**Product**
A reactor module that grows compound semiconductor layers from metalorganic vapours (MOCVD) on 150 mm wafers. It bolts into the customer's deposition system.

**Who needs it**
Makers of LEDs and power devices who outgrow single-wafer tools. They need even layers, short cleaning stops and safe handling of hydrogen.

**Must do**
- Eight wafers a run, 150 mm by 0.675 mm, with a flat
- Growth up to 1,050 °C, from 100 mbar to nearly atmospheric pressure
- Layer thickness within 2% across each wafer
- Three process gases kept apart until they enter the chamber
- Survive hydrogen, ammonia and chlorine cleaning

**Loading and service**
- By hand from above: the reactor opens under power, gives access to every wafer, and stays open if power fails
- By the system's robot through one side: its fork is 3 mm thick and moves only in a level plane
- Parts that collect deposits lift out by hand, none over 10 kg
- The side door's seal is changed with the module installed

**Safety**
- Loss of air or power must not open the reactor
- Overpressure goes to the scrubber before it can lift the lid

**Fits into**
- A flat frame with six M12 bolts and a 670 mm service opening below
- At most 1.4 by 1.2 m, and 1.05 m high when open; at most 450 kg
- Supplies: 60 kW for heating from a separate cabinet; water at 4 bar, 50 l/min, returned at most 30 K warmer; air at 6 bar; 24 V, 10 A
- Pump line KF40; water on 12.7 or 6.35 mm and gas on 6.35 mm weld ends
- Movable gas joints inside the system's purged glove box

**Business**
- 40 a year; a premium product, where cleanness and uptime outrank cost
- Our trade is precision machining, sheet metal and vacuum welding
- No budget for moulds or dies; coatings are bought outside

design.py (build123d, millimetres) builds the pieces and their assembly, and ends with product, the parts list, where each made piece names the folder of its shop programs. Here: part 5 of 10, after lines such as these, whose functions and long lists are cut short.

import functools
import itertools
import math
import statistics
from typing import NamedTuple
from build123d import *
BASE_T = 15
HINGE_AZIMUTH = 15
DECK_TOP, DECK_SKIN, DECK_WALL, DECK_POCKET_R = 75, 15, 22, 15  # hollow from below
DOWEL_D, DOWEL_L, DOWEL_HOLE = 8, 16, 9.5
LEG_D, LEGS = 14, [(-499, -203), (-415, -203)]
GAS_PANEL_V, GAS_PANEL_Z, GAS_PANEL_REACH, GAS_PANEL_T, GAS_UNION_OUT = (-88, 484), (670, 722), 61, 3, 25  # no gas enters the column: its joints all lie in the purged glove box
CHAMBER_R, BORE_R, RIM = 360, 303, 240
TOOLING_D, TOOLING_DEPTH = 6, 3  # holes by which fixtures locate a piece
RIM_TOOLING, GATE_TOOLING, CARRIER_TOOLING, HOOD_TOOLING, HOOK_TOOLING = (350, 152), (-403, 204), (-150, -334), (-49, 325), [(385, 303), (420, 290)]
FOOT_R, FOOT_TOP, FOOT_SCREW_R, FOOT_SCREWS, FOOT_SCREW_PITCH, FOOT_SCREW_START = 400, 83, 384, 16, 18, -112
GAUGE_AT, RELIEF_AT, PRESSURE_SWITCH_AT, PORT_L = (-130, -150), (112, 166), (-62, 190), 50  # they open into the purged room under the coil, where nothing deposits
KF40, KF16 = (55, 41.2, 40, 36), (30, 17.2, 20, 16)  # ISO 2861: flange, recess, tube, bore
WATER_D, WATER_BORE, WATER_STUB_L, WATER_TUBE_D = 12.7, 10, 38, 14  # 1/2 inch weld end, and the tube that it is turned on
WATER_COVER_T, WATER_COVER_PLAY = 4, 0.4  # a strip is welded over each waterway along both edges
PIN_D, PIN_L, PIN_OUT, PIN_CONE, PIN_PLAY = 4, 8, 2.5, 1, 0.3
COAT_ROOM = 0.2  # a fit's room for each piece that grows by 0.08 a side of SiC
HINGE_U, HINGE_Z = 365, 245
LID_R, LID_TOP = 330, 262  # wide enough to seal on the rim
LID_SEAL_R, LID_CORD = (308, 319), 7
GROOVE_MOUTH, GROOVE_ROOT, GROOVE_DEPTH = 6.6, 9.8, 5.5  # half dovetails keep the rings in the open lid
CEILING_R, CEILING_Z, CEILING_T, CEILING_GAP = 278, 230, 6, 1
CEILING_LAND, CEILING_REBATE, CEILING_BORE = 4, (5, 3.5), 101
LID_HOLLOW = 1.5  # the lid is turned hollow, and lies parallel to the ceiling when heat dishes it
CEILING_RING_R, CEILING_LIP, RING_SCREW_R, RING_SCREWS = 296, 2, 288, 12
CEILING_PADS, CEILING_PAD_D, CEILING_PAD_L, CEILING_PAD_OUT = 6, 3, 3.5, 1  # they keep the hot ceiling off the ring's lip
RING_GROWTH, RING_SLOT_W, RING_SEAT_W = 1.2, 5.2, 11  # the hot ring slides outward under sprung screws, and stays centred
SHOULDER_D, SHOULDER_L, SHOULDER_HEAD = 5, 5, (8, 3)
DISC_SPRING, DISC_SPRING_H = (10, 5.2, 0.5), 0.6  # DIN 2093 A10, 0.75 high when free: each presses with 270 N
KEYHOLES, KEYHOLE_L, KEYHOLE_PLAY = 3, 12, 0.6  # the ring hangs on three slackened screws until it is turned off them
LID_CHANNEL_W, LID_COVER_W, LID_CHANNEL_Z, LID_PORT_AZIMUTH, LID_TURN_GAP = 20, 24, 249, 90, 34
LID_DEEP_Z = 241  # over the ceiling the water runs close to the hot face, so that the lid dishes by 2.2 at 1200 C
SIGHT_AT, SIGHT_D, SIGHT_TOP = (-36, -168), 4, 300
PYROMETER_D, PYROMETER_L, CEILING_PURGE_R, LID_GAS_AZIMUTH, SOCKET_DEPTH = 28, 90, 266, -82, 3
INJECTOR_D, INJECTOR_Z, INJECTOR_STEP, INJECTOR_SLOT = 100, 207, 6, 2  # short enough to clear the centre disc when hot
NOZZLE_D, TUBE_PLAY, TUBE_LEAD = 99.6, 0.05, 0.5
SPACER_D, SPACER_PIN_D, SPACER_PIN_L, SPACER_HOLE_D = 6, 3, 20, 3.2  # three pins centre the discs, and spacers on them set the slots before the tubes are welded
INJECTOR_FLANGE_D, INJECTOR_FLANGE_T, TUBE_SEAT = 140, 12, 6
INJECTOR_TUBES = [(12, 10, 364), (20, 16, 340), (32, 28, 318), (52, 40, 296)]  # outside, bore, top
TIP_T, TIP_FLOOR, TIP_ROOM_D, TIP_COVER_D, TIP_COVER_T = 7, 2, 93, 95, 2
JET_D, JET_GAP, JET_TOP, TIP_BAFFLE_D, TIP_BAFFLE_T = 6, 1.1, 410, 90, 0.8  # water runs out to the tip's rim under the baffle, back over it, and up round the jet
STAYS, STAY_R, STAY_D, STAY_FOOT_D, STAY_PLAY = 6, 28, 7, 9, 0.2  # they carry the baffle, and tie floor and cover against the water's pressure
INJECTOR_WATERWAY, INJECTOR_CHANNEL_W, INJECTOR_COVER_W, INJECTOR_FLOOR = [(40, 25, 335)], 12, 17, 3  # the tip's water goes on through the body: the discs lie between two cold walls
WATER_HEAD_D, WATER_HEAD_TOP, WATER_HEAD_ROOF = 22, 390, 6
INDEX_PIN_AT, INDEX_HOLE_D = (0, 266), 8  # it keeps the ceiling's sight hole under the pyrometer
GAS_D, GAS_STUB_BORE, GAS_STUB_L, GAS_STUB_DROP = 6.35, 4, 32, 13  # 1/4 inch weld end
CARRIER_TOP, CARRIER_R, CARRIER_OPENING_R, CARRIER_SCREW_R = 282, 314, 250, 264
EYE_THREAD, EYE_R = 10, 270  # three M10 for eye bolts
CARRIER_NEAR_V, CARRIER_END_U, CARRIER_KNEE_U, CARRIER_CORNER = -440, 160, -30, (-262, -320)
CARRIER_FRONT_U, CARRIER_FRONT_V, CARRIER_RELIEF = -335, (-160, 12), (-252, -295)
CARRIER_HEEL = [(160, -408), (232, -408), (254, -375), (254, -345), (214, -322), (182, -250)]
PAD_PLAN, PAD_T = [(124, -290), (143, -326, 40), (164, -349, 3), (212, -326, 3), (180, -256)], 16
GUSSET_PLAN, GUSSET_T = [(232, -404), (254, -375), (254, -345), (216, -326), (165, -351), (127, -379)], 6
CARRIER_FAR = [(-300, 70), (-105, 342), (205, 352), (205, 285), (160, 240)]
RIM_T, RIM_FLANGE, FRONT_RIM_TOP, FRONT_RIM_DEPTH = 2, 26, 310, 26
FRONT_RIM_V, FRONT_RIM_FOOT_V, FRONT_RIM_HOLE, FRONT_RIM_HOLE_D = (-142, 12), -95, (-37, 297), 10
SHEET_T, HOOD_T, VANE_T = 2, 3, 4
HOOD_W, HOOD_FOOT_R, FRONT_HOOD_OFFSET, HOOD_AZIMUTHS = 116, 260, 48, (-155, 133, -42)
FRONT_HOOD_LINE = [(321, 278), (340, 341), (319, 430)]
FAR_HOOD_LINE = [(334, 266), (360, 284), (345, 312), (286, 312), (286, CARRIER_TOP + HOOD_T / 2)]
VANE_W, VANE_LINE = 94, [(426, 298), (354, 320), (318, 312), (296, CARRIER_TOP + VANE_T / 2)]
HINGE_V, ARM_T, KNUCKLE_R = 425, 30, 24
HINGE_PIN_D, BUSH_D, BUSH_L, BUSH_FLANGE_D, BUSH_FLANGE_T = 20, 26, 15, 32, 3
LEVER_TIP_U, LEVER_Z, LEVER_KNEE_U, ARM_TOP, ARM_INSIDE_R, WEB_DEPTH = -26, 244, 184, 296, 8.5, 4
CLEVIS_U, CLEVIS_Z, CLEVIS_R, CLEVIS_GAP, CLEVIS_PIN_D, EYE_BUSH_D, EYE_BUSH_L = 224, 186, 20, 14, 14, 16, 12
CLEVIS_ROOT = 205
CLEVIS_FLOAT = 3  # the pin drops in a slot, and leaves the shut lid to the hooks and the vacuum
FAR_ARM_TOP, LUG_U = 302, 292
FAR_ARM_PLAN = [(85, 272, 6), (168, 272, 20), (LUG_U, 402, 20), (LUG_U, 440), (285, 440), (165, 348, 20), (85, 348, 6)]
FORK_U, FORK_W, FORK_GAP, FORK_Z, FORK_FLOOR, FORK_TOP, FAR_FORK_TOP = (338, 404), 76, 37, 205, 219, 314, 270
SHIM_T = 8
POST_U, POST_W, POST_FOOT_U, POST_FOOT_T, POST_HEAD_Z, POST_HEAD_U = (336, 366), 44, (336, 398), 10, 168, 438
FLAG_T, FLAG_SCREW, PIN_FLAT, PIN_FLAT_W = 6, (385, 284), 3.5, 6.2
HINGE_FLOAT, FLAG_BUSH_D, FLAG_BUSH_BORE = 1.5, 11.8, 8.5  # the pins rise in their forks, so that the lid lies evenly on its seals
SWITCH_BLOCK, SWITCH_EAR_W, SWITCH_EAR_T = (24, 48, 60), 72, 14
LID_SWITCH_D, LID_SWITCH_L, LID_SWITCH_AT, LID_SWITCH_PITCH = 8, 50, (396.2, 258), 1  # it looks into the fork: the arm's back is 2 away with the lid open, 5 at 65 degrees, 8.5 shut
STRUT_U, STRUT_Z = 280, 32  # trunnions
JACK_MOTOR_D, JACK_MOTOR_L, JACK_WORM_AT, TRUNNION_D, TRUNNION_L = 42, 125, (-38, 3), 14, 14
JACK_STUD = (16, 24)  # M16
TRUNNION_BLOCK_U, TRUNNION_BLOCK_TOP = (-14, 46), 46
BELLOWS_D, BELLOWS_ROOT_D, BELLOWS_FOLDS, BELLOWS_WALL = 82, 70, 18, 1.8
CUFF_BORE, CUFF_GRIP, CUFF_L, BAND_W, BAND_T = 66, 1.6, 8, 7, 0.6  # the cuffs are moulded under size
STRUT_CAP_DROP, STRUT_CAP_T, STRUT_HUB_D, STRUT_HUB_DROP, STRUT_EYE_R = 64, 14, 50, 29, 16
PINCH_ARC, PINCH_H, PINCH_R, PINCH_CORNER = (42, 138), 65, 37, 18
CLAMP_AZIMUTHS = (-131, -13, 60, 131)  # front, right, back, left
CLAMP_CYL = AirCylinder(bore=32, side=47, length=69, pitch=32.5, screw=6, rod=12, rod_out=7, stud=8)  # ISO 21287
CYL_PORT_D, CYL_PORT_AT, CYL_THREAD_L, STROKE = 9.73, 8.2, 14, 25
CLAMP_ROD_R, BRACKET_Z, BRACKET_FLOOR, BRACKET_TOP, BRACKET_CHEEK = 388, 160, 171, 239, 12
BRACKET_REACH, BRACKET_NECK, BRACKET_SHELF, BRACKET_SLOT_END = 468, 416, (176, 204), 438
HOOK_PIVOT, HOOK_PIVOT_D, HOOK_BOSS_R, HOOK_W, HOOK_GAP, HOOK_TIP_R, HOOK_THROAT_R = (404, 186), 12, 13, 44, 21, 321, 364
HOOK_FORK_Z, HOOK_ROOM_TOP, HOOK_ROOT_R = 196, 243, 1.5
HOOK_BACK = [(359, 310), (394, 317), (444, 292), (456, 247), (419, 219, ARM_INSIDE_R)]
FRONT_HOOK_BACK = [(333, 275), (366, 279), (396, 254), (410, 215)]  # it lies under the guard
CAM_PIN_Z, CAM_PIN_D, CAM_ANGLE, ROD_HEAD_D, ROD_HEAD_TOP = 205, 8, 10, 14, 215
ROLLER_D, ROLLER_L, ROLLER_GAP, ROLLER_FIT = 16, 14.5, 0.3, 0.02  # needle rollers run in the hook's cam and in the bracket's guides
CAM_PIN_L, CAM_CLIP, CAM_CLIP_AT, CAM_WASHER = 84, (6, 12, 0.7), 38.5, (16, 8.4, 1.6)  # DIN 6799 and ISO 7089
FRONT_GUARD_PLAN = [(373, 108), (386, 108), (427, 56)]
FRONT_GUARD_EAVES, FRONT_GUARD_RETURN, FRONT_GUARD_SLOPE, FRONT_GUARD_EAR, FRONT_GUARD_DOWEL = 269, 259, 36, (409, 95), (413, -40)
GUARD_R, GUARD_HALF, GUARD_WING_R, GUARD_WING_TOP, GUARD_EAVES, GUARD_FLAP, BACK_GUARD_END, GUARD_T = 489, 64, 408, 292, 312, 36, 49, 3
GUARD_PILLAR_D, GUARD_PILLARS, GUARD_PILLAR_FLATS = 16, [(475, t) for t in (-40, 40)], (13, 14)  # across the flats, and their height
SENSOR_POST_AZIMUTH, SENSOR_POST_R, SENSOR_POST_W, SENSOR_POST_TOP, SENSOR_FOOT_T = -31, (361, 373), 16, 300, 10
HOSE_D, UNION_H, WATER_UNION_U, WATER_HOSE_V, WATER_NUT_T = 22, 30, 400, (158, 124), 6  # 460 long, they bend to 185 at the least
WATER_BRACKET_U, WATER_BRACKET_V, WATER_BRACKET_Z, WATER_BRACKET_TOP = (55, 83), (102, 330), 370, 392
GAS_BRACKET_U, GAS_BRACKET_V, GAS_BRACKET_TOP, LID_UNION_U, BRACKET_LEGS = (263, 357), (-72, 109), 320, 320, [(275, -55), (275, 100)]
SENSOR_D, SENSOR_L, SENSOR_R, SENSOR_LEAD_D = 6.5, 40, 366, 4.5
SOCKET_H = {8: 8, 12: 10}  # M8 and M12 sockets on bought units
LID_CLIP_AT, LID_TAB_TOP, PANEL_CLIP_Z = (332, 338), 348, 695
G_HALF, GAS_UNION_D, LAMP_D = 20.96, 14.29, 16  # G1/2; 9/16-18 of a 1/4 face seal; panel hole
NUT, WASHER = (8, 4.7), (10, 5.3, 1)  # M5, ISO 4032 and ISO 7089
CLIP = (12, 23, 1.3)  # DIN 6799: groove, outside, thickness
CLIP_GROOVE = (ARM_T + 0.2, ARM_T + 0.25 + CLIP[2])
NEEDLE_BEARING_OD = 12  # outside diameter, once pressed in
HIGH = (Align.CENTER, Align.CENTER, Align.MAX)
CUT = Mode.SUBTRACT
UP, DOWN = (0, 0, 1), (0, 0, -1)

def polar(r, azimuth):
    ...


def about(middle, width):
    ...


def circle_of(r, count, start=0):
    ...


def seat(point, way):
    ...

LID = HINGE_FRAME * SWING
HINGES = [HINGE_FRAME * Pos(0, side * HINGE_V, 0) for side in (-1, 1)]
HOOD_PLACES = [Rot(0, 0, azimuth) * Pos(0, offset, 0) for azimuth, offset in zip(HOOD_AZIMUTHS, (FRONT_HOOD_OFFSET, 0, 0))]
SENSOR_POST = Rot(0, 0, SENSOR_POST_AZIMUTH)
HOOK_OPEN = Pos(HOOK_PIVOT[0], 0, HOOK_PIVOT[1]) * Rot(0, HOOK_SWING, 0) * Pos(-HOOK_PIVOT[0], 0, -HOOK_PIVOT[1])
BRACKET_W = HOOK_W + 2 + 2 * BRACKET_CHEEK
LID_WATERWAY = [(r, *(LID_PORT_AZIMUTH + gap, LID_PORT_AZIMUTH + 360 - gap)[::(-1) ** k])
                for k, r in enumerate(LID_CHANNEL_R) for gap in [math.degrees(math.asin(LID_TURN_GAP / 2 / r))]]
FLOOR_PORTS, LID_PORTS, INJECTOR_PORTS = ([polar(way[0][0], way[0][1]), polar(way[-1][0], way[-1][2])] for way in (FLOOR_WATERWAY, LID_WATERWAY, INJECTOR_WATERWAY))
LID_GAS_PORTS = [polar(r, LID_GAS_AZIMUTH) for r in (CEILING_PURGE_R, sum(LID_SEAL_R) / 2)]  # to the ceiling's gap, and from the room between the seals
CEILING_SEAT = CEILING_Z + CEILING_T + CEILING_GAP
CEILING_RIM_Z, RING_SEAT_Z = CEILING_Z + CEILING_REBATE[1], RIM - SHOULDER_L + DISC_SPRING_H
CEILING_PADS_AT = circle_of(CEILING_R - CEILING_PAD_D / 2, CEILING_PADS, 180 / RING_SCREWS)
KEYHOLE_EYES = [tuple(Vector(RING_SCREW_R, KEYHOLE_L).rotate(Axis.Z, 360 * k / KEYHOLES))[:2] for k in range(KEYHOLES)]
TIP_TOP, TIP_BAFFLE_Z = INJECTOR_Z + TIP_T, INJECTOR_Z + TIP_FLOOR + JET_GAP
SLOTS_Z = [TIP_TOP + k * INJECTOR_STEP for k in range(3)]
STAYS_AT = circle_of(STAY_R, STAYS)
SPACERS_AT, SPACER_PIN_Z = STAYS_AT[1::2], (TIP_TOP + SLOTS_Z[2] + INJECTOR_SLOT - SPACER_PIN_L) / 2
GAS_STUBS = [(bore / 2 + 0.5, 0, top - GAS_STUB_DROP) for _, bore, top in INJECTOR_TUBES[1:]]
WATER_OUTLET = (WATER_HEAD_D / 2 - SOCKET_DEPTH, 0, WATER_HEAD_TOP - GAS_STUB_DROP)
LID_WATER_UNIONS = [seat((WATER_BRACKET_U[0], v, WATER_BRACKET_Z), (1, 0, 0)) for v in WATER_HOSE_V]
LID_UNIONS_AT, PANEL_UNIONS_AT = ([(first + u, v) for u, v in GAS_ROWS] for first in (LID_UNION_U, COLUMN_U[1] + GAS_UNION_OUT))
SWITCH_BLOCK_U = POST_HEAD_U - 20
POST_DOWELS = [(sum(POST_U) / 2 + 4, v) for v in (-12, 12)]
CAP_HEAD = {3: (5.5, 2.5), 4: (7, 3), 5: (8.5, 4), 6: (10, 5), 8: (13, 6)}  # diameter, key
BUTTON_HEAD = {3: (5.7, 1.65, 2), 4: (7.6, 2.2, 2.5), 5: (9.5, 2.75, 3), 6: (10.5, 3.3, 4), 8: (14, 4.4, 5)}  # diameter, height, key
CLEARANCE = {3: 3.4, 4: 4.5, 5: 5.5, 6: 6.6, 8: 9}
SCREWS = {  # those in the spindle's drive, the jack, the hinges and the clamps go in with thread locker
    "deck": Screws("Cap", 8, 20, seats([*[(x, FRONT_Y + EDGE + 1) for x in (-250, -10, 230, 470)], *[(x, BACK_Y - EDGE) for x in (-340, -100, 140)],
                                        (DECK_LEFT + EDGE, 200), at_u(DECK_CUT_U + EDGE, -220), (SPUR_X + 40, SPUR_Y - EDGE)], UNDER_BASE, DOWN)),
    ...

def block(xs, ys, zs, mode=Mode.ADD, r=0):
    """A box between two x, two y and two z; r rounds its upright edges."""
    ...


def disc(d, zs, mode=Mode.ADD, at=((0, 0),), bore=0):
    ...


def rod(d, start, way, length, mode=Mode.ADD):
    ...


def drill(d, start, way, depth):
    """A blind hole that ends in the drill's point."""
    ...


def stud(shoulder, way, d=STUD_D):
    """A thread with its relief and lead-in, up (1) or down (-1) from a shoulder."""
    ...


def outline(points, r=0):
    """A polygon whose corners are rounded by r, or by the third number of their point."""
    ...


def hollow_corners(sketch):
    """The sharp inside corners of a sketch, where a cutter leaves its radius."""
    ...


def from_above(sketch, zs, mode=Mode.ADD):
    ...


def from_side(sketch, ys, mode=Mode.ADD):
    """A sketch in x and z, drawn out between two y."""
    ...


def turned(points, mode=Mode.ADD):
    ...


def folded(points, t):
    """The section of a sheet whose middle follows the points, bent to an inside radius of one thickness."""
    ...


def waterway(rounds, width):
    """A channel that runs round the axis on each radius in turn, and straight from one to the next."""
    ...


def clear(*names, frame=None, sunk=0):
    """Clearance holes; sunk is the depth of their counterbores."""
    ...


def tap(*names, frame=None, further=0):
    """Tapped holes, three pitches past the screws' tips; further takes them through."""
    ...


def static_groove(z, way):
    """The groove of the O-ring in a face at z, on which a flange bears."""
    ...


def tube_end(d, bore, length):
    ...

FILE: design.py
# ---- Lid
def make_lid():
    cover_z = LID_TOP - WATER_COVER_T
    with BuildPart() as lid:
        disc(2 * LID_R, (RIM, LID_TOP))
        chamfer(lid.edges().filter_by(GeomType.CIRCLE), 1)
        disc(2 * CEILING_R, (CEILING_SEAT, RIM))
        disc(INJECTOR_D + 0.2, (CEILING_Z, LID_TOP), CUT)
        turned([(INJECTOR_D / 2, CEILING_SEAT), (CEILING_R - CEILING_LAND, CEILING_SEAT), (INJECTOR_D / 2, CEILING_SEAT + LID_HOLLOW)], CUT)
        static_groove(LID_TOP, -1)
        disc(PIN_D, (CEILING_SEAT, CEILING_SEAT + PIN_L / 2), CUT, [INDEX_PIN_AT])
        for r, way in zip(LID_SEAL_R, (-1, 1)):
            flank = r - way * LID_CORD / 2
            turned([(flank, RIM), (flank + way * GROOVE_MOUTH, RIM), (flank + way * GROOVE_ROOT, RIM + GROOVE_DEPTH), (flank, RIM + GROOVE_DEPTH)], CUT)
        from_above(waterway(LID_WATERWAY, LID_COVER_W), (cover_z, LID_TOP), CUT)
        from_above(waterway(LID_WATERWAY, LID_CHANNEL_W), (LID_CHANNEL_Z, LID_TOP), CUT)
        from_above(waterway(LID_WATERWAY[1:], LID_CHANNEL_W), (LID_DEEP_Z, LID_CHANNEL_Z), CUT)
        disc(2 * SIGHT_D, (CEILING_Z, LID_TOP), CUT, [SIGHT_AT])
        disc(KF16[2], (SIGHT_TOP - PORT_L, LID_TOP), CUT, [SIGHT_AT])
        disc(2, (CEILING_Z, LID_TOP), CUT, LID_GAS_PORTS)
        disc(GAS_D, (LID_TOP - SOCKET_DEPTH, LID_TOP), CUT, LID_GAS_PORTS)
        tap("ceiling ring", "injector", "carrier")
        tap("cut-out", frame=LID)
    return lid.part


def make_water_cover():
    zs = (LID_TOP - WATER_COVER_T, LID_TOP)
    with BuildPart() as cover:
        from_above(waterway(LID_WATERWAY, LID_COVER_W - WATER_COVER_PLAY), zs)
        disc(WATER_D, zs, CUT, LID_PORTS)
    return cover.part

def make_ceiling():
    with BuildPart() as ceiling:
        disc(2 * CEILING_R, (CEILING_Z, CEILING_Z + CEILING_T), bore=CEILING_BORE)
        disc(2 * CEILING_R, (CEILING_Z, CEILING_SEAT - COAT_ROOM - 0.1), bore=2 * (CEILING_R - CEILING_LAND))  # this land closes the gas gap
        disc(2 * CEILING_R, (CEILING_Z, CEILING_RIM_Z), CUT, bore=2 * (CEILING_R - CEILING_REBATE[0]))
        disc(SIGHT_D, (CEILING_Z, CEILING_Z + CEILING_T), CUT, [SIGHT_AT])
        disc(INDEX_HOLE_D, about(CEILING_SEAT, PIN_L + 1), CUT, [INDEX_PIN_AT])
    return ceiling.part


def ring_slots(width):
    """A radial slot for each screw; three run on into keyholes."""
    with BuildSketch() as slots:
        with PolarLocations(RING_SCREW_R, RING_SCREWS):
            SlotCenterToCenter(2 * RING_GROWTH, width)
        with PolarLocations(RING_SCREW_R, KEYHOLES):
            with Locations((0, KEYHOLE_L / 2 + 1)):
                SlotCenterToCenter(KEYHOLE_L - 2, width + KEYHOLE_PLAY, rotation=90)
    return slots.sketch


def make_ceiling_ring():
    low, lip, bore = CEILING_Z - CEILING_LIP, CEILING_RIM_Z - CEILING_PAD_OUT, CEILING_R - CEILING_LAND
    with BuildPart() as ring:
        turned([(bore, lip), (bore, CEILING_Z - 0.5), (CEILING_R - 2, low), (CEILING_R + 5, low), (CEILING_RING_R, RIM - 2), (CEILING_RING_R, RIM),
                (CEILING_R + 1, RIM), (CEILING_R + 1, lip)])
        disc(CEILING_PAD_D, (CEILING_RIM_Z - CEILING_PAD_L, lip), CUT, CEILING_PADS_AT)
        from_above(ring_slots(RING_SEAT_W), (low, RING_SEAT_Z), CUT)
        from_above(ring_slots(RING_SLOT_W), (low, RIM), CUT)
        disc(RING_SEAT_W, (low, RIM), CUT, KEYHOLE_EYES)
    return ring.part


def make_ceiling_pad():
    return tube_end(CEILING_PAD_D - 0.05, 0, CEILING_PAD_L)


def injector_passage(k):
    """The room round the next smaller tube, the seat in which that is welded, and the gas stub's socket."""
    _, bore, top = INJECTOR_TUBES[k]
    disc(bore, (INJECTOR_Z, top - TUBE_SEAT), CUT)
    disc(INJECTOR_TUBES[k - 1][0], (INJECTOR_Z, top), CUT)
    rod(GAS_STUB_BORE, (0, 0, top - GAS_STUB_DROP), (1, 0, 0), INJECTOR_D, CUT)
    rod(GAS_D, GAS_STUBS[k - 1], (1, 0, 0), INJECTOR_D, CUT)


def injector_nozzle(k):
    """A disc on a tube; gas leaves by the slot between two such discs."""
    zs, (d, _, top) = (SLOTS_Z[k - 1] + INJECTOR_SLOT, SLOTS_Z[k]), INJECTOR_TUBES[k]
    with BuildPart() as nozzle:
        disc(NOZZLE_D, zs)
        disc(d - TUBE_PLAY, (zs[0], top))
        chamfer(nozzle.edges().sort_by(Axis.Z)[-1], TUBE_LEAD)
        disc(SPACER_HOLE_D, zs, CUT, SPACERS_AT)
        injector_passage(k)
    return nozzle.part


def make_slot_spacer():
    return tube_end(SPACER_D, SPACER_HOLE_D, INJECTOR_SLOT)


def make_injector_tip():
    floor = INJECTOR_Z + TIP_FLOOR
    with BuildPart() as tip:
        disc(NOZZLE_D, (INJECTOR_Z, TIP_TOP))
        disc(TIP_ROOM_D, (floor, TIP_TOP), CUT)
        disc(TIP_COVER_D + 0.3, (TIP_TOP - TIP_COVER_T, TIP_TOP), CUT)
        disc(STAY_FOOT_D, (floor, TIP_BAFFLE_Z), at=STAYS_AT)
        disc(STAY_D, (floor, TIP_TOP), at=STAYS_AT)
        disc(SPACER_HOLE_D, (SPACER_PIN_Z - 0.5, TIP_TOP), CUT, SPACERS_AT)
    return tip.part


def tip_sheet(d, bore, t):
    with BuildPart() as sheet:
        disc(d, (0, t), bore=bore)
        disc(STAY_D + STAY_PLAY, (0, t), CUT, STAYS_AT)
    return sheet.part


def make_tip_baffle():
    return tip_sheet(TIP_BAFFLE_D, JET_D, TIP_BAFFLE_T)


def make_tip_cover():
    return tip_sheet(TIP_COVER_D, INJECTOR_TUBES[0][0], TIP_COVER_T)


def make_tip_stem():
    (d, bore, top), seat_z = INJECTOR_TUBES[0], INJECTOR_TUBES[1][2] - TUBE_SEAT - 2
    with BuildPart() as stem:
        disc(d, (TIP_TOP - TIP_COVER_T, seat_z))
        disc(d - TUBE_PLAY, (seat_z, top))
        chamfer(stem.edges().sort_by(Axis.Z)[-1], TUBE_LEAD)
        disc(bore, (INJECTOR_Z, top), CUT)
    return stem.part


def make_water_jet():
    return tube_end(JET_D, GAS_STUB_BORE, JET_TOP - TIP_BAFFLE_Z)


def make_water_head():
    d, bore, top = INJECTOR_TUBES[0]
    with BuildPart() as head:
        disc(WATER_HEAD_D, (top - SOCKET_DEPTH, WATER_HEAD_TOP), bore=JET_D)
        disc(d, (top - SOCKET_DEPTH, top), CUT)
        disc(bore, (top, WATER_HEAD_TOP - WATER_HEAD_ROOF), CUT)
        rod(GAS_STUB_BORE, (0, 0, WATER_OUTLET[2]), (1, 0, 0), WATER_HEAD_D, CUT)
        rod(GAS_D, WATER_OUTLET, (1, 0, 0), WATER_HEAD_D, CUT)
    return head.part


def make_lower_nozzle():
    return injector_nozzle(1)


def make_upper_nozzle():
    return injector_nozzle(2)


def make_injector_body():
    low, top = SLOTS_Z[2] + INJECTOR_SLOT, LID_TOP + INJECTOR_FLANGE_T
    with BuildPart() as body:
        disc(INJECTOR_D, (low, LID_TOP))
        disc(INJECTOR_FLANGE_D, (LID_TOP, top))
        disc(INJECTOR_TUBES[3][0], (LID_TOP, INJECTOR_TUBES[3][2]))
        injector_passage(3)
        from_above(waterway(INJECTOR_WATERWAY, INJECTOR_COVER_W), (top - WATER_COVER_T, top), CUT)
        from_above(waterway(INJECTOR_WATERWAY, INJECTOR_CHANNEL_W), (low + INJECTOR_FLOOR, top), CUT)
        disc(SPACER_PIN_D, (low, SPACER_PIN_Z + SPACER_PIN_L), CUT, SPACERS_AT)
        clear("injector")
    return body.part


def make_injector_cover():
    with BuildPart() as cover:
        from_above(waterway(INJECTOR_WATERWAY, INJECTOR_COVER_W - WATER_COVER_PLAY), (0, WATER_COVER_T))
        disc(GAS_D, (0, WATER_COVER_T), CUT, INJECTOR_PORTS)
    return cover.part


def make_water_bracket():
    u, z = WATER_BRACKET_U[0] - GAS_PANEL_T / 2, CARRIER_TOP + GAS_PANEL_T / 2
    with BuildPart() as bracket:
        from_side(folded([(u, WATER_BRACKET_TOP), (u, z), (WATER_BRACKET_U[1], z)], GAS_PANEL_T), WATER_BRACKET_V)
        with Locations(*LID_WATER_UNIONS):
            Cylinder(HOSE_D / 2, GAS_PANEL_T, align=HIGH, mode=CUT)
        clear("water bracket")
    return bracket.part


def make_gas_bracket():
    """Its near edge is folded up for the clip of the lid's cables."""
    near, middle = GAS_BRACKET_V[0] + GAS_PANEL_T / 2, GAS_BRACKET_TOP - GAS_PANEL_T / 2
    with BuildPart() as bracket:
        section = folded([(near, LID_TAB_TOP), (near, middle), (GAS_BRACKET_V[1], middle)], GAS_PANEL_T)
        extrude(Plane.YZ.offset(GAS_BRACKET_U[0]) * section, amount=GAS_BRACKET_U[1] - GAS_BRACKET_U[0], dir=(1, 0, 0))
        disc(GAS_UNION_D + 0.4, about(middle, GAS_PANEL_T), CUT, LID_UNIONS_AT)
        clear("gas bracket", "lid clip", frame=LID)
    return bracket.part


def make_bracket_leg():
    return tube_end(LEG_D, CLEARANCE[6], GAS_BRACKET_TOP - GAS_PANEL_T - CARRIER_TOP)


NEAR_EDGE = [CARRIER_CORNER, (CARRIER_KNEE_U, CARRIER_NEAR_V), (CARRIER_END_U, CARRIER_NEAR_V)]


def make_carrier():
    notches = [(place, HOOD_W + 5) for place in HOOD_PLACES[:2]] + [(Rot(0, 0, azimuth - HINGE_AZIMUTH), HOOK_W + 12) for azimuth in CLAMP_AZIMUTHS]
    with BuildPart() as carrier:
        with BuildSketch(Plane.XY.offset(LID_TOP)) as plan:
            add(outline([*NEAR_EDGE, *CARRIER_HEEL, *CARRIER_FAR[::-1], *[(CARRIER_FRONT_U, v) for v in CARRIER_FRONT_V[::-1]], CARRIER_RELIEF]))
            Circle(CARRIER_R)
            for place, width in notches:
                with Locations(place * Pos(CARRIER_R + 1, 0)):
                    RectangleRounded(150, width, 6, align=(Align.MIN, Align.CENTER), mode=CUT)
            fillet(hollow_corners(plan.sketch_local), 6)
            Circle(CARRIER_OPENING_R, mode=CUT)
        extrude(amount=CARRIER_TOP - LID_TOP)
        disc(14, (LID_TOP, CARRIER_TOP), CUT, LID_GAS_PORTS)
        disc(HOSE_D, (LID_TOP, CARRIER_TOP), CUT, LID_PORTS[:1])
        disc(TOOLING_D, (LID_TOP, CARRIER_TOP), CUT, [CARRIER_TOOLING])
        disc(EYE_THREAD, (LID_TOP, CARRIER_TOP), CUT, circle_of(EYE_R, 3, 60))
        clear("carrier", sunk=10)
        clear("lid pad", sunk=4)
        tap("lift arm", "hinge arm", frame=LID, further=5)
        tap("hoods", "vane", "side rim", "front rim", "water bracket", "gas bracket", "carrier ties", frame=LID)
    return carrier.part


def make_side_rim():
    top = CARRIER_TOP + RIM_T / 2
    corners = [Vector(point) for point in NEAR_EDGE]
    ways = [(end - start).normalized() for start, end in zip(corners, corners[1:])]
    inward = [way.rotate(Axis.Z, 90) for way in ways]
    mitres = [inward[0], (inward[0] + inward[1]) / (1 + inward[0].dot(inward[1])), inward[1]]
    with BuildPart() as rim:
        edges = [[tuple(corner + mitre * inset)[:2] for corner, mitre in zip(corners, mitres)] for inset in (2 * RIM_T, RIM_FLANGE)]
        from_above(outline(edges[0] + edges[1][::-1]), about(top, RIM_T))
        skirt = folded([(-RIM_T, LID_TOP), (-RIM_T, top), (3 * RIM_T, top)], RIM_T)
        for start, end, way, across in zip(corners, corners[1:], ways, inward):  # each skirt stops short of the corner
            first = start + way * RIM_T * (start is corners[1])
            extrude(Plane(origin=first, x_dir=across, z_dir=way) * skirt, amount=(end - start).length - RIM_T, dir=way)
        clear("side rim")
    return rim.part


def make_front_rim():
    front, back, foot = CARRIER_FRONT_U - RIM_T / 2, CARRIER_FRONT_U + FRONT_RIM_DEPTH, CARRIER_TOP + RIM_T / 2
    with BuildPart() as rim:
        from_side(folded([(front, LID_TOP), (front, FRONT_RIM_TOP), (back, FRONT_RIM_TOP), (back, foot), (back + 22, foot)], RIM_T), FRONT_RIM_V)
        block((back - 2 * RIM_T, 0), (FRONT_RIM_V[0], FRONT_RIM_FOOT_V), (LID_TOP, CARRIER_TOP + 3 * RIM_T), CUT)  # room for the hood
        rod(FRONT_RIM_HOLE_D, (CARRIER_FRONT_U, *FRONT_RIM_HOLE), (-1, 0, 0), RIM_T, CUT)
        clear("front rim")
    return rim.part


def make_front_hood():
    (r0, z0), (r1, z1), (t, z) = *FRONT_HOOD_LINE[:2], HOOD_TOOLING
    with BuildPart() as hood:
        from_side(folded(FRONT_HOOD_LINE, HOOD_T), about(0, HOOD_W))
        with Locations(seat((r0 + (r1 - r0) * (z - z0) / (z1 - z0), t, z), (z1 - z0, 0, r0 - r1))):
            Cylinder(TOOLING_D / 2, 2 * HOOD_T, mode=CUT)
    return hood.part


def make_hood_seat():
    half, foot = HOOD_W / 2 - HOOD_T, CARRIER_TOP + HOOD_T / 2
    nose, knee = (Vector(point) for point in FRONT_HOOD_LINE[:2])
    way = (knee - nose).normalized()
    low, high = (tuple(point + way.rotate(Axis.Z, 90) * HOOD_T / 2)[:2] for point in (nose + way * 18, knee - way * 3))
    with BuildPart() as hood_seat:
        extrude(Plane.YZ.offset(HOOD_FOOT_R) * folded([(-half, knee.Y), (-half, foot), (half, foot), (half, knee.Y)], HOOD_T), amount=knee.X - HOOD_FOOT_R, dir=(1, 0, 0))
        cheek = [(HOOD_FOOT_R, CARRIER_TOP), (CARRIER_R, CARRIER_TOP), (CARRIER_R, low[1]), low, high, (HOOD_FOOT_R, low[1] + 4)]
        from_side(outline(cheek), about(0, HOOD_W), Mode.INTERSECT)
        clear("hoods")
    return hood_seat.part


def lid_sheet(line, width, t, screw_set):
    with BuildPart() as sheet:
        from_side(folded([*line, (HOOD_FOOT_R, line[-1][1])], t), about(0, width))
        clear(screw_set)
    return sheet.part


def make_far_hood():
    return lid_sheet(FAR_HOOD_LINE, HOOD_W, HOOD_T, "hoods")


def make_sensor_vane():
    """It covers the sensor post when the lid is shut."""
    return lid_sheet(VANE_LINE, VANE_W, VANE_T, "vane")


def make_lift_arm():
    vs, low, step, r = about(-HINGE_V, ARM_T), HINGE_Z - KNUCKLE_R, CARRIER_END_U + ARM_INSIDE_R + 0.5, ARM_INSIDE_R

    def on(u, z, radius, angle):
        return u + polar(radius, angle)[0], z + polar(radius, angle)[1]

    with BuildPart() as arm:
        with BuildSketch(mode=Mode.PRIVATE) as side:
            add(outline([(LEVER_TIP_U, LID_TOP), (LEVER_TIP_U, LEVER_Z + 7), (LEVER_TIP_U + 7, LEVER_Z), (LEVER_KNEE_U, LEVER_Z, 25), on(CLEVIS_U, CLEVIS_Z, CLEVIS_R, 198),
                         on(CLEVIS_U, CLEVIS_Z, CLEVIS_R, 0), (CLEVIS_U + CLEVIS_R, CLEVIS_ROOT, r), (CLEVIS_U + 48, low, r), (HINGE_U, low), on(HINGE_U, HINGE_Z, KNUCKLE_R, 58),
                         (HINGE_U - 36, ARM_TOP), (step + 7, ARM_TOP), (step, ARM_TOP - 7), (step, LID_TOP, r)]))
            with Locations((CLEVIS_U, CLEVIS_Z)):
                Circle(CLEVIS_R)
            with Locations((HINGE_U, HINGE_Z)):
                Circle(KNUCKLE_R)
            pin = Vector(CLEVIS_U, CLEVIS_Z)
            SlotCenterPoint(pin + (Vector(STRUT_U, STRUT_Z) - pin).normalized() * CLEVIS_FLOAT / 2, pin, CLEVIS_PIN_D, mode=CUT)
        from_side(side.sketch, vs)
        web = [(CLEVIS_U - 22, ARM_TOP + 10), (CLEVIS_U - 22, LID_TOP), (CLEVIS_U + 6, CLEVIS_Z + 30), (HINGE_U - 34, CLEVIS_Z), (HINGE_U - 34, ARM_TOP + 10)]
        from_side(outline(web, r), (vs[0], vs[0] + WEB_DEPTH), CUT)  # the web lies back from the lever
        block(about(CLEVIS_U, 4 * CLEVIS_R), about(-HINGE_V, CLEVIS_GAP), (CLEVIS_Z - CLEVIS_R, CLEVIS_ROOT), CUT)
        rod(BUSH_D, (HINGE_U, vs[0], HINGE_Z), (0, 1, 0), ARM_T, CUT)
        clear("lift arm", sunk=8)
    return arm.part


def make_arm_gusset():
    """It spreads the jack's push under the carrier's heel."""
    v = ARM_T / 2 - HINGE_V
    with BuildPart() as gusset:
        from_above(outline([*GUSSET_PLAN, (GUSSET_PLAN[-1][0], v, 0), (GUSSET_PLAN[0][0], v, 0)], 4), (LID_TOP - GUSSET_T, LID_TOP))
    return gusset.part


def make_lid_pad():
    """The lid's rim is set against it on the carrier."""
    zs = (LID_TOP - PAD_T, LID_TOP)
    with BuildPart() as pad:
        from_above(outline(PAD_PLAN), zs)
        disc(2 * LID_R, zs, CUT)
        tap("lid pad")
    return pad.part


def make_hinge_arm():
    with BuildPart() as arm:
        from_above(outline(FAR_ARM_PLAN), (CARRIER_TOP, FAR_ARM_TOP))
        clear("hinge arm")
        tap("lid bond")
    return arm.part


def make_hinge_lug():
    """Behind the lid."""
    flanks = [(HINGE_U + u, HINGE_Z + z) for u, z in (polar(KNUCKLE_R, -133), polar(KNUCKLE_R, 64))]
    with BuildPart() as lug:
        with BuildSketch(mode=Mode.PRIVATE) as side:
            add(outline([(LUG_U, FAR_ARM_TOP), (LUG_U, CARRIER_TOP - 2), *flanks, (LUG_U + 11, FAR_ARM_TOP)]))
            with Locations((HINGE_U, HINGE_Z)):
                Circle(KNUCKLE_R)
                Circle(BUSH_D / 2, mode=CUT)
        from_side(side.sketch, about(HINGE_V, ARM_T))
    return lug.part


# ---- Hinges and lift
def hinge_post(head_end):
    top, foot = FORK_Z - SHIM_T, DECK_TOP + POST_FOOT_T
    with BuildPart() as post:
        from_side(outline([(POST_U[0], DECK_TOP), (POST_FOOT_U[1], DECK_TOP), (POST_FOOT_U[1], foot), (POST_U[1], foot, ARM_INSIDE_R), (POST_U[1], POST_HEAD_Z, ARM_INSIDE_R),
                           (head_end, POST_HEAD_Z), (head_end, top), (POST_U[0], top)]), about(0, FORK_W))
        for side in (-1, 1):
            block((POST_U[0], head_end), sorted((side * POST_W / 2, side * FORK_W)), (foot, POST_HEAD_Z), CUT)
        for dowel in POST_DOWELS:
            drill(DOWEL_D, (*dowel, DECK_TOP), UP, DOWEL_HOLE)
        clear("hinge posts")
        tap("forks", "lid switch")
    return post.part


def make_near_hinge_post():
    with BuildPart() as post:
        add(hinge_post(POST_HEAD_U))
        tap("hinge post ties", frame=HINGES[0])
    return post.part


def make_far_hinge_post():
    return hinge_post(FORK_U[1])


def hinge_shim(end):
    """It sets the hinge's height, so that the lid seats flat."""
    with BuildPart() as shim:
        block((POST_U[0], end), about(0, FORK_W), (FORK_Z - SHIM_T, FORK_Z))
        clear("forks", "lid switch")
    return shim.part


def make_near_hinge_shim():
    return hinge_shim(POST_HEAD_U)


def make_far_hinge_shim():
    return hinge_shim(FORK_U[1])


def hinge_fork(top):
    u0, u1 = FORK_U
    with BuildPart() as fork:
        from_side(outline([(u0, FORK_Z), (u1, FORK_Z), (u1, top - 6), (u1 - 6, top), (u0 + 14, top), (u0, HINGE_Z + 12)]), about(0, FORK_W))
        gap = outline([(-FORK_GAP / 2, top), *[(v, FORK_FLOOR, ARM_INSIDE_R) for v in about(0, FORK_GAP)], (FORK_GAP / 2, top)])
        extrude(Plane.YZ.offset(u0) * gap, amount=u1 - u0, dir=(1, 0, 0), mode=CUT)
        with BuildSketch(Plane.XZ):
            with Locations((HINGE_U, HINGE_Z + HINGE_FLOAT / 2)):
                SlotCenterToCenter(HINGE_FLOAT, HINGE_PIN_D, rotation=90)
        extrude(amount=FORK_W / 2, both=True, mode=CUT)
        clear("forks", sunk=8)
    return fork.part


def make_near_hinge_fork():
    with BuildPart() as fork:
        add(hinge_fork(FORK_TOP))
        tap("flag")
    return fork.part


def make_far_hinge_fork():
    with BuildPart() as fork:
        add(hinge_fork(FAR_FORK_TOP))
        disc(SCREWS["far pin"].d, (HINGE_Z, FAR_FORK_TOP), CUT, [tuple(SCREWS["far pin"].seats[0].position)[:2]])
    return fork.part


def make_switch_block():
    long, wide, high = SWITCH_BLOCK
    with BuildPart() as holder:
        block(about(SWITCH_BLOCK_U, long), about(0, SWITCH_EAR_W), (FORK_Z, FORK_Z + SWITCH_EAR_T), r=2)
        block(about(SWITCH_BLOCK_U, long), about(0, wide), (FORK_Z, FORK_Z + high), r=2)
        rod(LID_SWITCH_D, (LID_SWITCH_AT[0], 0, LID_SWITCH_AT[1]), (1, 0, 0), LID_SWITCH_L, CUT)
        clear("lid switch")
    return holder.part


def make_hinge_pin():
    length = FORK_W + FLAG_T
    with BuildPart() as pin:
        disc(HINGE_PIN_D - 0.04, (0, length))
        chamfer(pin.edges().sort_by(Axis.Z)[-1], 1.5)
        block(about(0, HINGE_PIN_D), (-HINGE_PIN_D, PIN_FLAT - HINGE_PIN_D / 2), about(length - (FORK_W - FORK_GAP) / 4, PIN_FLAT_W), CUT)  # flat for the set screw
    return pin.part


def make_pin_flag():
    with BuildPart() as flag:
        from_side(outline([(HINGE_U - 15, HINGE_Z - 16), (HINGE_U + 15, HINGE_Z - 16), (FORK_U[1], HINGE_Z + 25), (FORK_U[1], FORK_TOP), (HINGE_U - 6, FORK_TOP), (HINGE_U - 15, HINGE_Z + 15)], 5),
                  (-FORK_W / 2 - FLAG_T, -FORK_W / 2))
        rod(HINGE_PIN_D, (HINGE_U, 0, HINGE_Z), (0, -1, 0), FORK_W, CUT)
        with BuildSketch(Plane.XZ):
            with Locations((FLAG_SCREW[0], FLAG_SCREW[1] - HINGE_FLOAT / 2)):
                SlotCenterToCenter(HINGE_FLOAT, FLAG_BUSH_D + 0.2, rotation=90)
        extrude(amount=FORK_W, mode=CUT)
    return flag.part


def make_flag_bush():
    """The screw is tightened on it, and leaves the flag free to rise."""
    return tube_end(FLAG_BUSH_D, FLAG_BUSH_BORE, FLAG_T + 0.2)


def make_trunnion_block():
    with BuildPart() as bearing:
        block(TRUNNION_BLOCK_U, about(0, TRUNNION_L), (BASE_T, TRUNNION_BLOCK_TOP))
        rod(TRUNNION_D, (0, -TRUNNION_L / 2, STRUT_Z), (0, 1, 0), TRUNNION_L, CUT)
        tap("trunnions")
    return bearing.part


def make_strut_head():
    """Its origin is the clevis pin."""
    with BuildPart() as head:
        disc(BELLOWS_D - 4, (CUFF_L - STRUT_CAP_DROP, STRUT_CAP_T - STRUT_CAP_DROP))
        disc(CUFF_BORE, (-STRUT_CAP_DROP, CUFF_L - STRUT_CAP_DROP))
        chamfer([head.edges().sort_by(Axis.Z)[end] for end in (0, -1)], 1)
        disc(STRUT_HUB_D, (-STRUT_CAP_DROP, -STRUT_HUB_DROP))
        block(about(0, 2 * STRUT_EYE_R), about(0, CLEVIS_GAP - 1), (-STRUT_HUB_DROP, 0))
        rod(2 * STRUT_EYE_R, (0, (1 - CLEVIS_GAP) / 2, 0), (0, 1, 0), CLEVIS_GAP - 1)
        rod(EYE_BUSH_D, (0, -CLEVIS_GAP, 0), (0, 1, 0), 2 * CLEVIS_GAP, CUT)
        disc(JACK_STUD[0], (-STRUT_CAP_DROP, JACK_STUD[1] + 6 - STRUT_CAP_DROP), CUT)
        rod(SCREWS["strut head"].d, (0, 0, SCREWS["strut head"].seats[0].position.Z), (0, -1, 0), STRUT_HUB_D, CUT)
    return head.part


def make_clevis_pin():
    with BuildPart() as pin:
        disc(CLEVIS_PIN_D + 10, (-5, 0))
        disc(CLEVIS_PIN_D - 0.04, (0, ARM_T + 5))
        chamfer([pin.edges().sort_by(Axis.Z)[end] for end in (0, -1)], 1)
        disc(CLEVIS_PIN_D, CLIP_GROOVE, CUT, bore=CLIP[0])
    return pin.part


def make_pinch_guard():
    low = STRUT_CAP_T - STRUT_CAP_DROP
    top, r = low + PINCH_H, PINCH_CORNER
    with BuildPart() as guard:
        disc(2 * PINCH_R, (low, top), bore=2 * (PINCH_R - SHEET_T))
        for azimuth, side in zip(PINCH_ARC, (1, -1)):  # each end, seen along its radius
            end = Plane((0, 0), x_dir=polar(1, azimuth + 90), z_dir=polar(1, azimuth))
            extrude(end * outline([(0, low), (0, top, r), (side * BELLOWS_D, top), (side * BELLOWS_D, low)]), amount=BELLOWS_D, both=True, mode=Mode.INTERSECT)
    return guard.part

# ---- Clamps and guards
def clamp_bracket(shelf):
    inner, half, (low, high) = CHAMBER_R - 10, BRACKET_W / 2, BRACKET_SHELF
    back = [(BRACKET_NECK, low, ARM_INSIDE_R), (BRACKET_REACH, low), (BRACKET_REACH, high), (BRACKET_NECK, high, ARM_INSIDE_R)] if shelf else [(BRACKET_NECK, high)]
    with BuildPart() as bracket:
        from_side(outline([(inner, BRACKET_Z), (BRACKET_NECK, BRACKET_Z), *back, (CLAMP_ROD_R + 14, BRACKET_TOP), (inner, BRACKET_TOP)]), (-half, half))
        if shelf:
            fillet(bracket.edges().filter_by(Axis.Z).group_by(Axis.X)[-1], 20)
        disc(2 * CHAMBER_R, (BRACKET_Z, BRACKET_TOP), CUT)
        block((inner - 20, BRACKET_SLOT_END), about(0, HOOK_W + 1), (BRACKET_FLOOR, BRACKET_TOP), CUT, r=11.5)
        disc(ROD_HEAD_D + 2, (BRACKET_Z, BRACKET_FLOOR), CUT, [(CLAMP_ROD_R, 0)])
        with BuildSketch(Plane.XZ):  # pivot, and the slots that guide the cam pin's rollers
            with Locations(HOOK_PIVOT):
                Circle(HOOK_PIVOT_D / 2)
            SlotCenterPoint((CLAMP_ROD_R, BRACKET_TOP), (CLAMP_ROD_R, CAM_PIN_Z - 0.5), ROLLER_D + 0.1)
        extrude(amount=half, both=True, mode=CUT)
        clear("cylinders", sunk=7)
        tap("hook pivots")
    return bracket.part


def make_clamp_bracket():
    return clamp_bracket(shelf=True)


def make_front_bracket():
    return clamp_bracket(shelf=False)


def clamp_hook(back, holes=()):
    """Drawn as it stands on the shut lid."""
    r, z = HOOK_PIVOT
    shut = Vector(CLAMP_ROD_R, CAM_PIN_Z + STROKE)
    opened = (HOOK_OPEN.inverse() * Pos(CLAMP_ROD_R, 0, CAM_PIN_Z)).position
    opened, heel = Vector(opened.X, opened.Z), (HOOK_THROAT_R, z + 6)

    def on_boss(corner, turn):
        """Where a tangent from the corner touches the boss."""
        spoke = Vector(corner[:2]) - Vector(HOOK_PIVOT)
        return tuple(Vector(HOOK_PIVOT) + spoke.normalized().rotate(Axis.Z, turn * math.degrees(math.acos(HOOK_BOSS_R / spoke.length))) * HOOK_BOSS_R)[:2]

    with BuildPart() as hook:
        with BuildSketch(Plane.XZ) as side:
            add(outline([on_boss(heel, 1), heel, (HOOK_THROAT_R, LID_TOP, ARM_INSIDE_R), (HOOK_TIP_R, LID_TOP), (HOOK_TIP_R, LID_TOP + 7), *back, on_boss(back[-1], -1)]))
            with Locations(HOOK_PIVOT):
                Circle(HOOK_BOSS_R)
                Circle(HOOK_PIVOT_D / 2 + 0.05, mode=CUT)
            with Locations((shut + opened) / 2):
                SlotCenterToCenter((shut - opened).length + 2, ROLLER_D + 0.1, rotation=90 - CAM_ANGLE, mode=CUT)
        extrude(amount=HOOK_W / 2, both=True)
        for out, up in holes:
            rod(TOOLING_D, (out, -HOOK_W / 2, up), (0, 1, 0), HOOK_W, CUT)
        for end, top in ((BRACKET_REACH, HOOK_FORK_Z), (CLAMP_ROD_R + HOOK_GAP / 2, HOOK_ROOM_TOP)):  # the rod head rises between two cheeks
            with BuildPart(mode=CUT) as room:
                block((HOOK_TIP_R, end), about(0, HOOK_GAP), (BRACKET_Z, top), r=HOOK_GAP / 2 - 0.1)
                fillet(room.edges().group_by(Axis.Z)[-1], HOOK_ROOT_R)
    return hook.part


def make_clamp_hook():
    return clamp_hook(HOOK_BACK, HOOK_TOOLING)


def make_front_hook():
    return clamp_hook(FRONT_HOOK_BACK)


def make_rod_head():
    low = BRACKET_Z + CLAMP_CYL.rod_out
    with BuildPart() as head:
        disc(ROD_HEAD_D, (low, ROD_HEAD_TOP))
        stud(low, -1)
        tap("cam pins")
        rod(CAM_PIN_D, (0, -ROD_HEAD_D, CAM_PIN_Z), (0, 1, 0), 2 * ROD_HEAD_D, CUT)
    return head.part


def make_cam_pin():
    with BuildPart() as pin:
        disc(CAM_PIN_D, about(0, CAM_PIN_L))
        chamfer(pin.edges().filter_by(GeomType.CIRCLE), 0.5)
        for side in (-1, 1):
            disc(CAM_PIN_D, sorted((side * CAM_CLIP_AT, side * (CAM_CLIP_AT + CAM_CLIP[2] + 0.05))), CUT, bore=CAM_CLIP[0])
    return pin.part


def make_cam_roller():
    return tube_end(ROLLER_D, NEEDLE_BEARING_OD - ROLLER_FIT, ROLLER_L)


def make_front_guard():
    (r0, side), (r1, _), (face, half) = FRONT_GUARD_PLAN
    facet, eaves = math.hypot(face - r1, side - half), FRONT_GUARD_EAVES
    top = eaves + (face - r1 - SHEET_T / 2) * math.tan(math.radians(FRONT_GUARD_SLOPE))
    with BuildPart() as guard:
        from_above(folded(FRONT_GUARD_PLAN + [(r, -t) for r, t in FRONT_GUARD_PLAN[::-1]], SHEET_T), (FOOT_TOP, top))
        block((face - SHEET_T, face + SHEET_T), about(0, 2 * half), (eaves, top), CUT)
        for way in (-1, 1):  # the facets rise under the roof
            along = Vector(r1 - face, way * (side - half))
            wall = Plane((face, way * half), x_dir=along, z_dir=along.cross(Vector(UP)))
            extrude(wall * outline([(-SHEET_T, eaves), (SHEET_T, eaves), (facet - SHEET_T, top), (-SHEET_T, top)]), amount=2 * SHEET_T, both=True, mode=CUT)
        block((r0, r1 - 2 * SHEET_T), about(0, 3 * side), (FRONT_GUARD_RETURN, top), CUT)
    return guard.part


def make_guard_roof():
    """Drawn flat, from the eaves; its seams are welded and ground."""
    (_, side), (r1, _), (face, half) = FRONT_GUARD_PLAN
    length = (face - r1) / math.cos(math.radians(FRONT_GUARD_SLOPE))
    with BuildPart() as roof:
        from_above(outline([(0, -half), (0, half), (-length, side), (-length, -side)], 1), (0, SHEET_T))
    return roof.part


def clamp_guard(end):
    roof = GUARD_EAVES + GUARD_T / 2
    with BuildPart() as guard:
        from_side(folded([(GUARD_R, DECK_TOP + 1), (GUARD_R, roof), (GUARD_R - GUARD_FLAP, roof)], GUARD_T), (2 * GUARD_T - GUARD_HALF, end))
        from_above(folded([(GUARD_WING_R, -GUARD_HALF), (GUARD_R, -GUARD_HALF), (GUARD_R, 0)], GUARD_T), (DECK_TOP + 1, GUARD_WING_TOP))
        clear("guards")
    return guard.part


def make_guard_pillar():
    across, high = GUARD_PILLAR_FLATS
    with BuildPart() as pillar:
        disc(GUARD_PILLAR_D, (DECK_TOP, GUARD_EAVES))
        stud(DECK_TOP, -1)
        for side in (-1, 1):
            block(about(0, GUARD_PILLAR_D), sorted((side * across / 2, side * across)), (GUARD_EAVES - high, GUARD_EAVES), CUT)
        disc(SCREWS["guards"].d, (GUARD_EAVES - high, GUARD_EAVES), CUT)
    return pillar.part


def make_left_guard():
    return clamp_guard(GUARD_HALF)


def make_back_guard():
    return clamp_guard(BACK_GUARD_END)


def make_guard_foot():
    (_, side), (r1, _), (face, half) = FRONT_GUARD_PLAN
    with BuildPart() as foot:
        with BuildSketch(Plane.XY.offset(DECK_TOP)):
            add(outline([(r1 + SHEET_T, -side), (face + SHEET_T, -half, 4), (face + SHEET_T, half, 4), (r1 + SHEET_T, side)]))
            SlotCenterPoint(Vector(FRONT_GUARD_EAR) - (4, 4), FRONT_GUARD_EAR, 15)
            Circle(FOOT_R + 0.5, mode=CUT)
        extrude(amount=FOOT_TOP - DECK_TOP)
        disc(DOWEL_D + 0.1, (DECK_TOP, FOOT_TOP), CUT, [FRONT_GUARD_DOWEL])
        clear("guard foot")
    return foot.part


def make_sensor_post():
    (inner, outer), foot = SENSOR_POST_R, FOOT_TOP + SENSOR_FOOT_T
    with BuildPart() as post:
        from_side(outline([(inner, FOOT_TOP), (FOOT_R - 2, FOOT_TOP), (FOOT_R - 2, foot), (outer, foot, ARM_INSIDE_R), (outer, SENSOR_POST_TOP, 3), (inner, SENSOR_POST_TOP)]),
                  about(0, SENSOR_POST_W))
        block((inner, FOOT_R - 2), about(0, 36), (FOOT_TOP, foot))
        drill(SENSOR_D + 0.1, (SENSOR_R, 0, SENSOR_POST_TOP), DOWN, SENSOR_L + 4)
        rod(SENSOR_LEAD_D, (SENSOR_R, 0, SENSOR_POST_TOP - SENSOR_L), (0, 1, 0), SENSOR_POST_W, CUT)
        clear("sensor post")
        tap("sensor post ties", frame=SENSOR_POST)
    return post.part


# ---- Bought parts
def hex_socket(key, top, depth):
    with BuildSketch(Plane.XY.offset(top)) as socket:
        RegularPolygon(key / 2, 6, major_radius=False)
    extrude(socket.sketch, amount=-depth, mode=CUT)


def hexagon(flats, zs):
    with BuildSketch(Plane.XY.offset(zs[0])) as plan:
        RegularPolygon(flats / 2, 6, major_radius=False)
    extrude(plan.sketch, amount=zs[1] - zs[0])


def round_socket(place, d):
    """An M8 or M12 socket, IEC 61076-2, that stands on a unit's skin."""
    with Locations(place * Pos(0, 0, SOCKET_H[d])):
        Cylinder(d / 2, SOCKET_H[d] + 2, align=HIGH)
        Cylinder(d / 2 - 1.5, 1, align=HIGH, mode=CUT)  # its contacts


@functools.cache
def make_screw(head, d, length):
    with BuildPart() as screw:
        disc(d, (-length, 0))
        if head in ("Cap", "Vented", "Moly cap"):
            disc(CAP_HEAD[d][0], (0, d))
            chamfer(screw.edges().sort_by(Axis.Z)[-1], d / 10)
            hex_socket(CAP_HEAD[d][1], d, 0.55 * d)
            if head == "Vented":
                disc(d / 4, (-length, d), CUT)
        elif head in ("Button", "Alumina button"):
            across, high, key = BUTTON_HEAD[d]
            with BuildSketch(Plane.XZ):
                with BuildLine():
                    Polyline((0.62 * key, high), (0, high), (0, 0), (across / 2, 0), (across / 2, 0.15 * high))
                    RadiusArc((0.62 * key, high), (across / 2, 0.15 * high), 0.6 * across)
                make_face()
            revolve(axis=Axis.Z)
            hex_socket(key, high, 0.6 * high)
        elif head == "Shoulder":
            disc(SHOULDER_D, (-SHOULDER_L, 0))
            disc(SHOULDER_HEAD[0], (0, SHOULDER_HEAD[1]))
            chamfer(screw.edges().sort_by(Axis.Z)[-1], d / 10)
            hex_socket(CAP_HEAD[d][1], SHOULDER_HEAD[1], d / 2)
            disc(d / 4, (-length, d), CUT)
        elif head != "Stud":
            hex_socket(d / 2, 0, 0.6 * d)
    return screw.part


def make_nut():
    with BuildPart() as nut:
        hexagon(NUT[0], (0, NUT[1]))
        disc(5, (0, NUT[1]), CUT)
    return nut.part


def make_washer():
    return tube_end(*WASHER)


def make_disc_spring():
    """As fitted under a head on z = 0."""
    outside, bore, t = DISC_SPRING
    with BuildPart() as spring:
        turned([(bore / 2, 0), (outside / 2, t - DISC_SPRING_H), (outside / 2, -DISC_SPRING_H), (bore / 2, -t)])
    return spring.part


def make_lock_nut(d, flats, t):
    with BuildPart() as nut:
        hexagon(flats, (0, t))
        disc(d, (0, t), CUT)
    return nut.part


def make_o_ring(middle_d, cord):
    with BuildPart() as ring:
        Torus(middle_d / 2, cord / 2)
    return ring.part


def make_dowel(d, length=BRACKET_W):
    with BuildPart() as dowel:
        disc(d, (0, length))
        chamfer(dowel.edges().filter_by(GeomType.CIRCLE), d / 10)
    return dowel.part


def make_clip(groove, outside, thick):
    with BuildPart() as clip:
        disc(outside, (0, thick), bore=groove)
        block((0, outside), about(0, 0.85 * groove), (0, thick), CUT)
    return clip.part
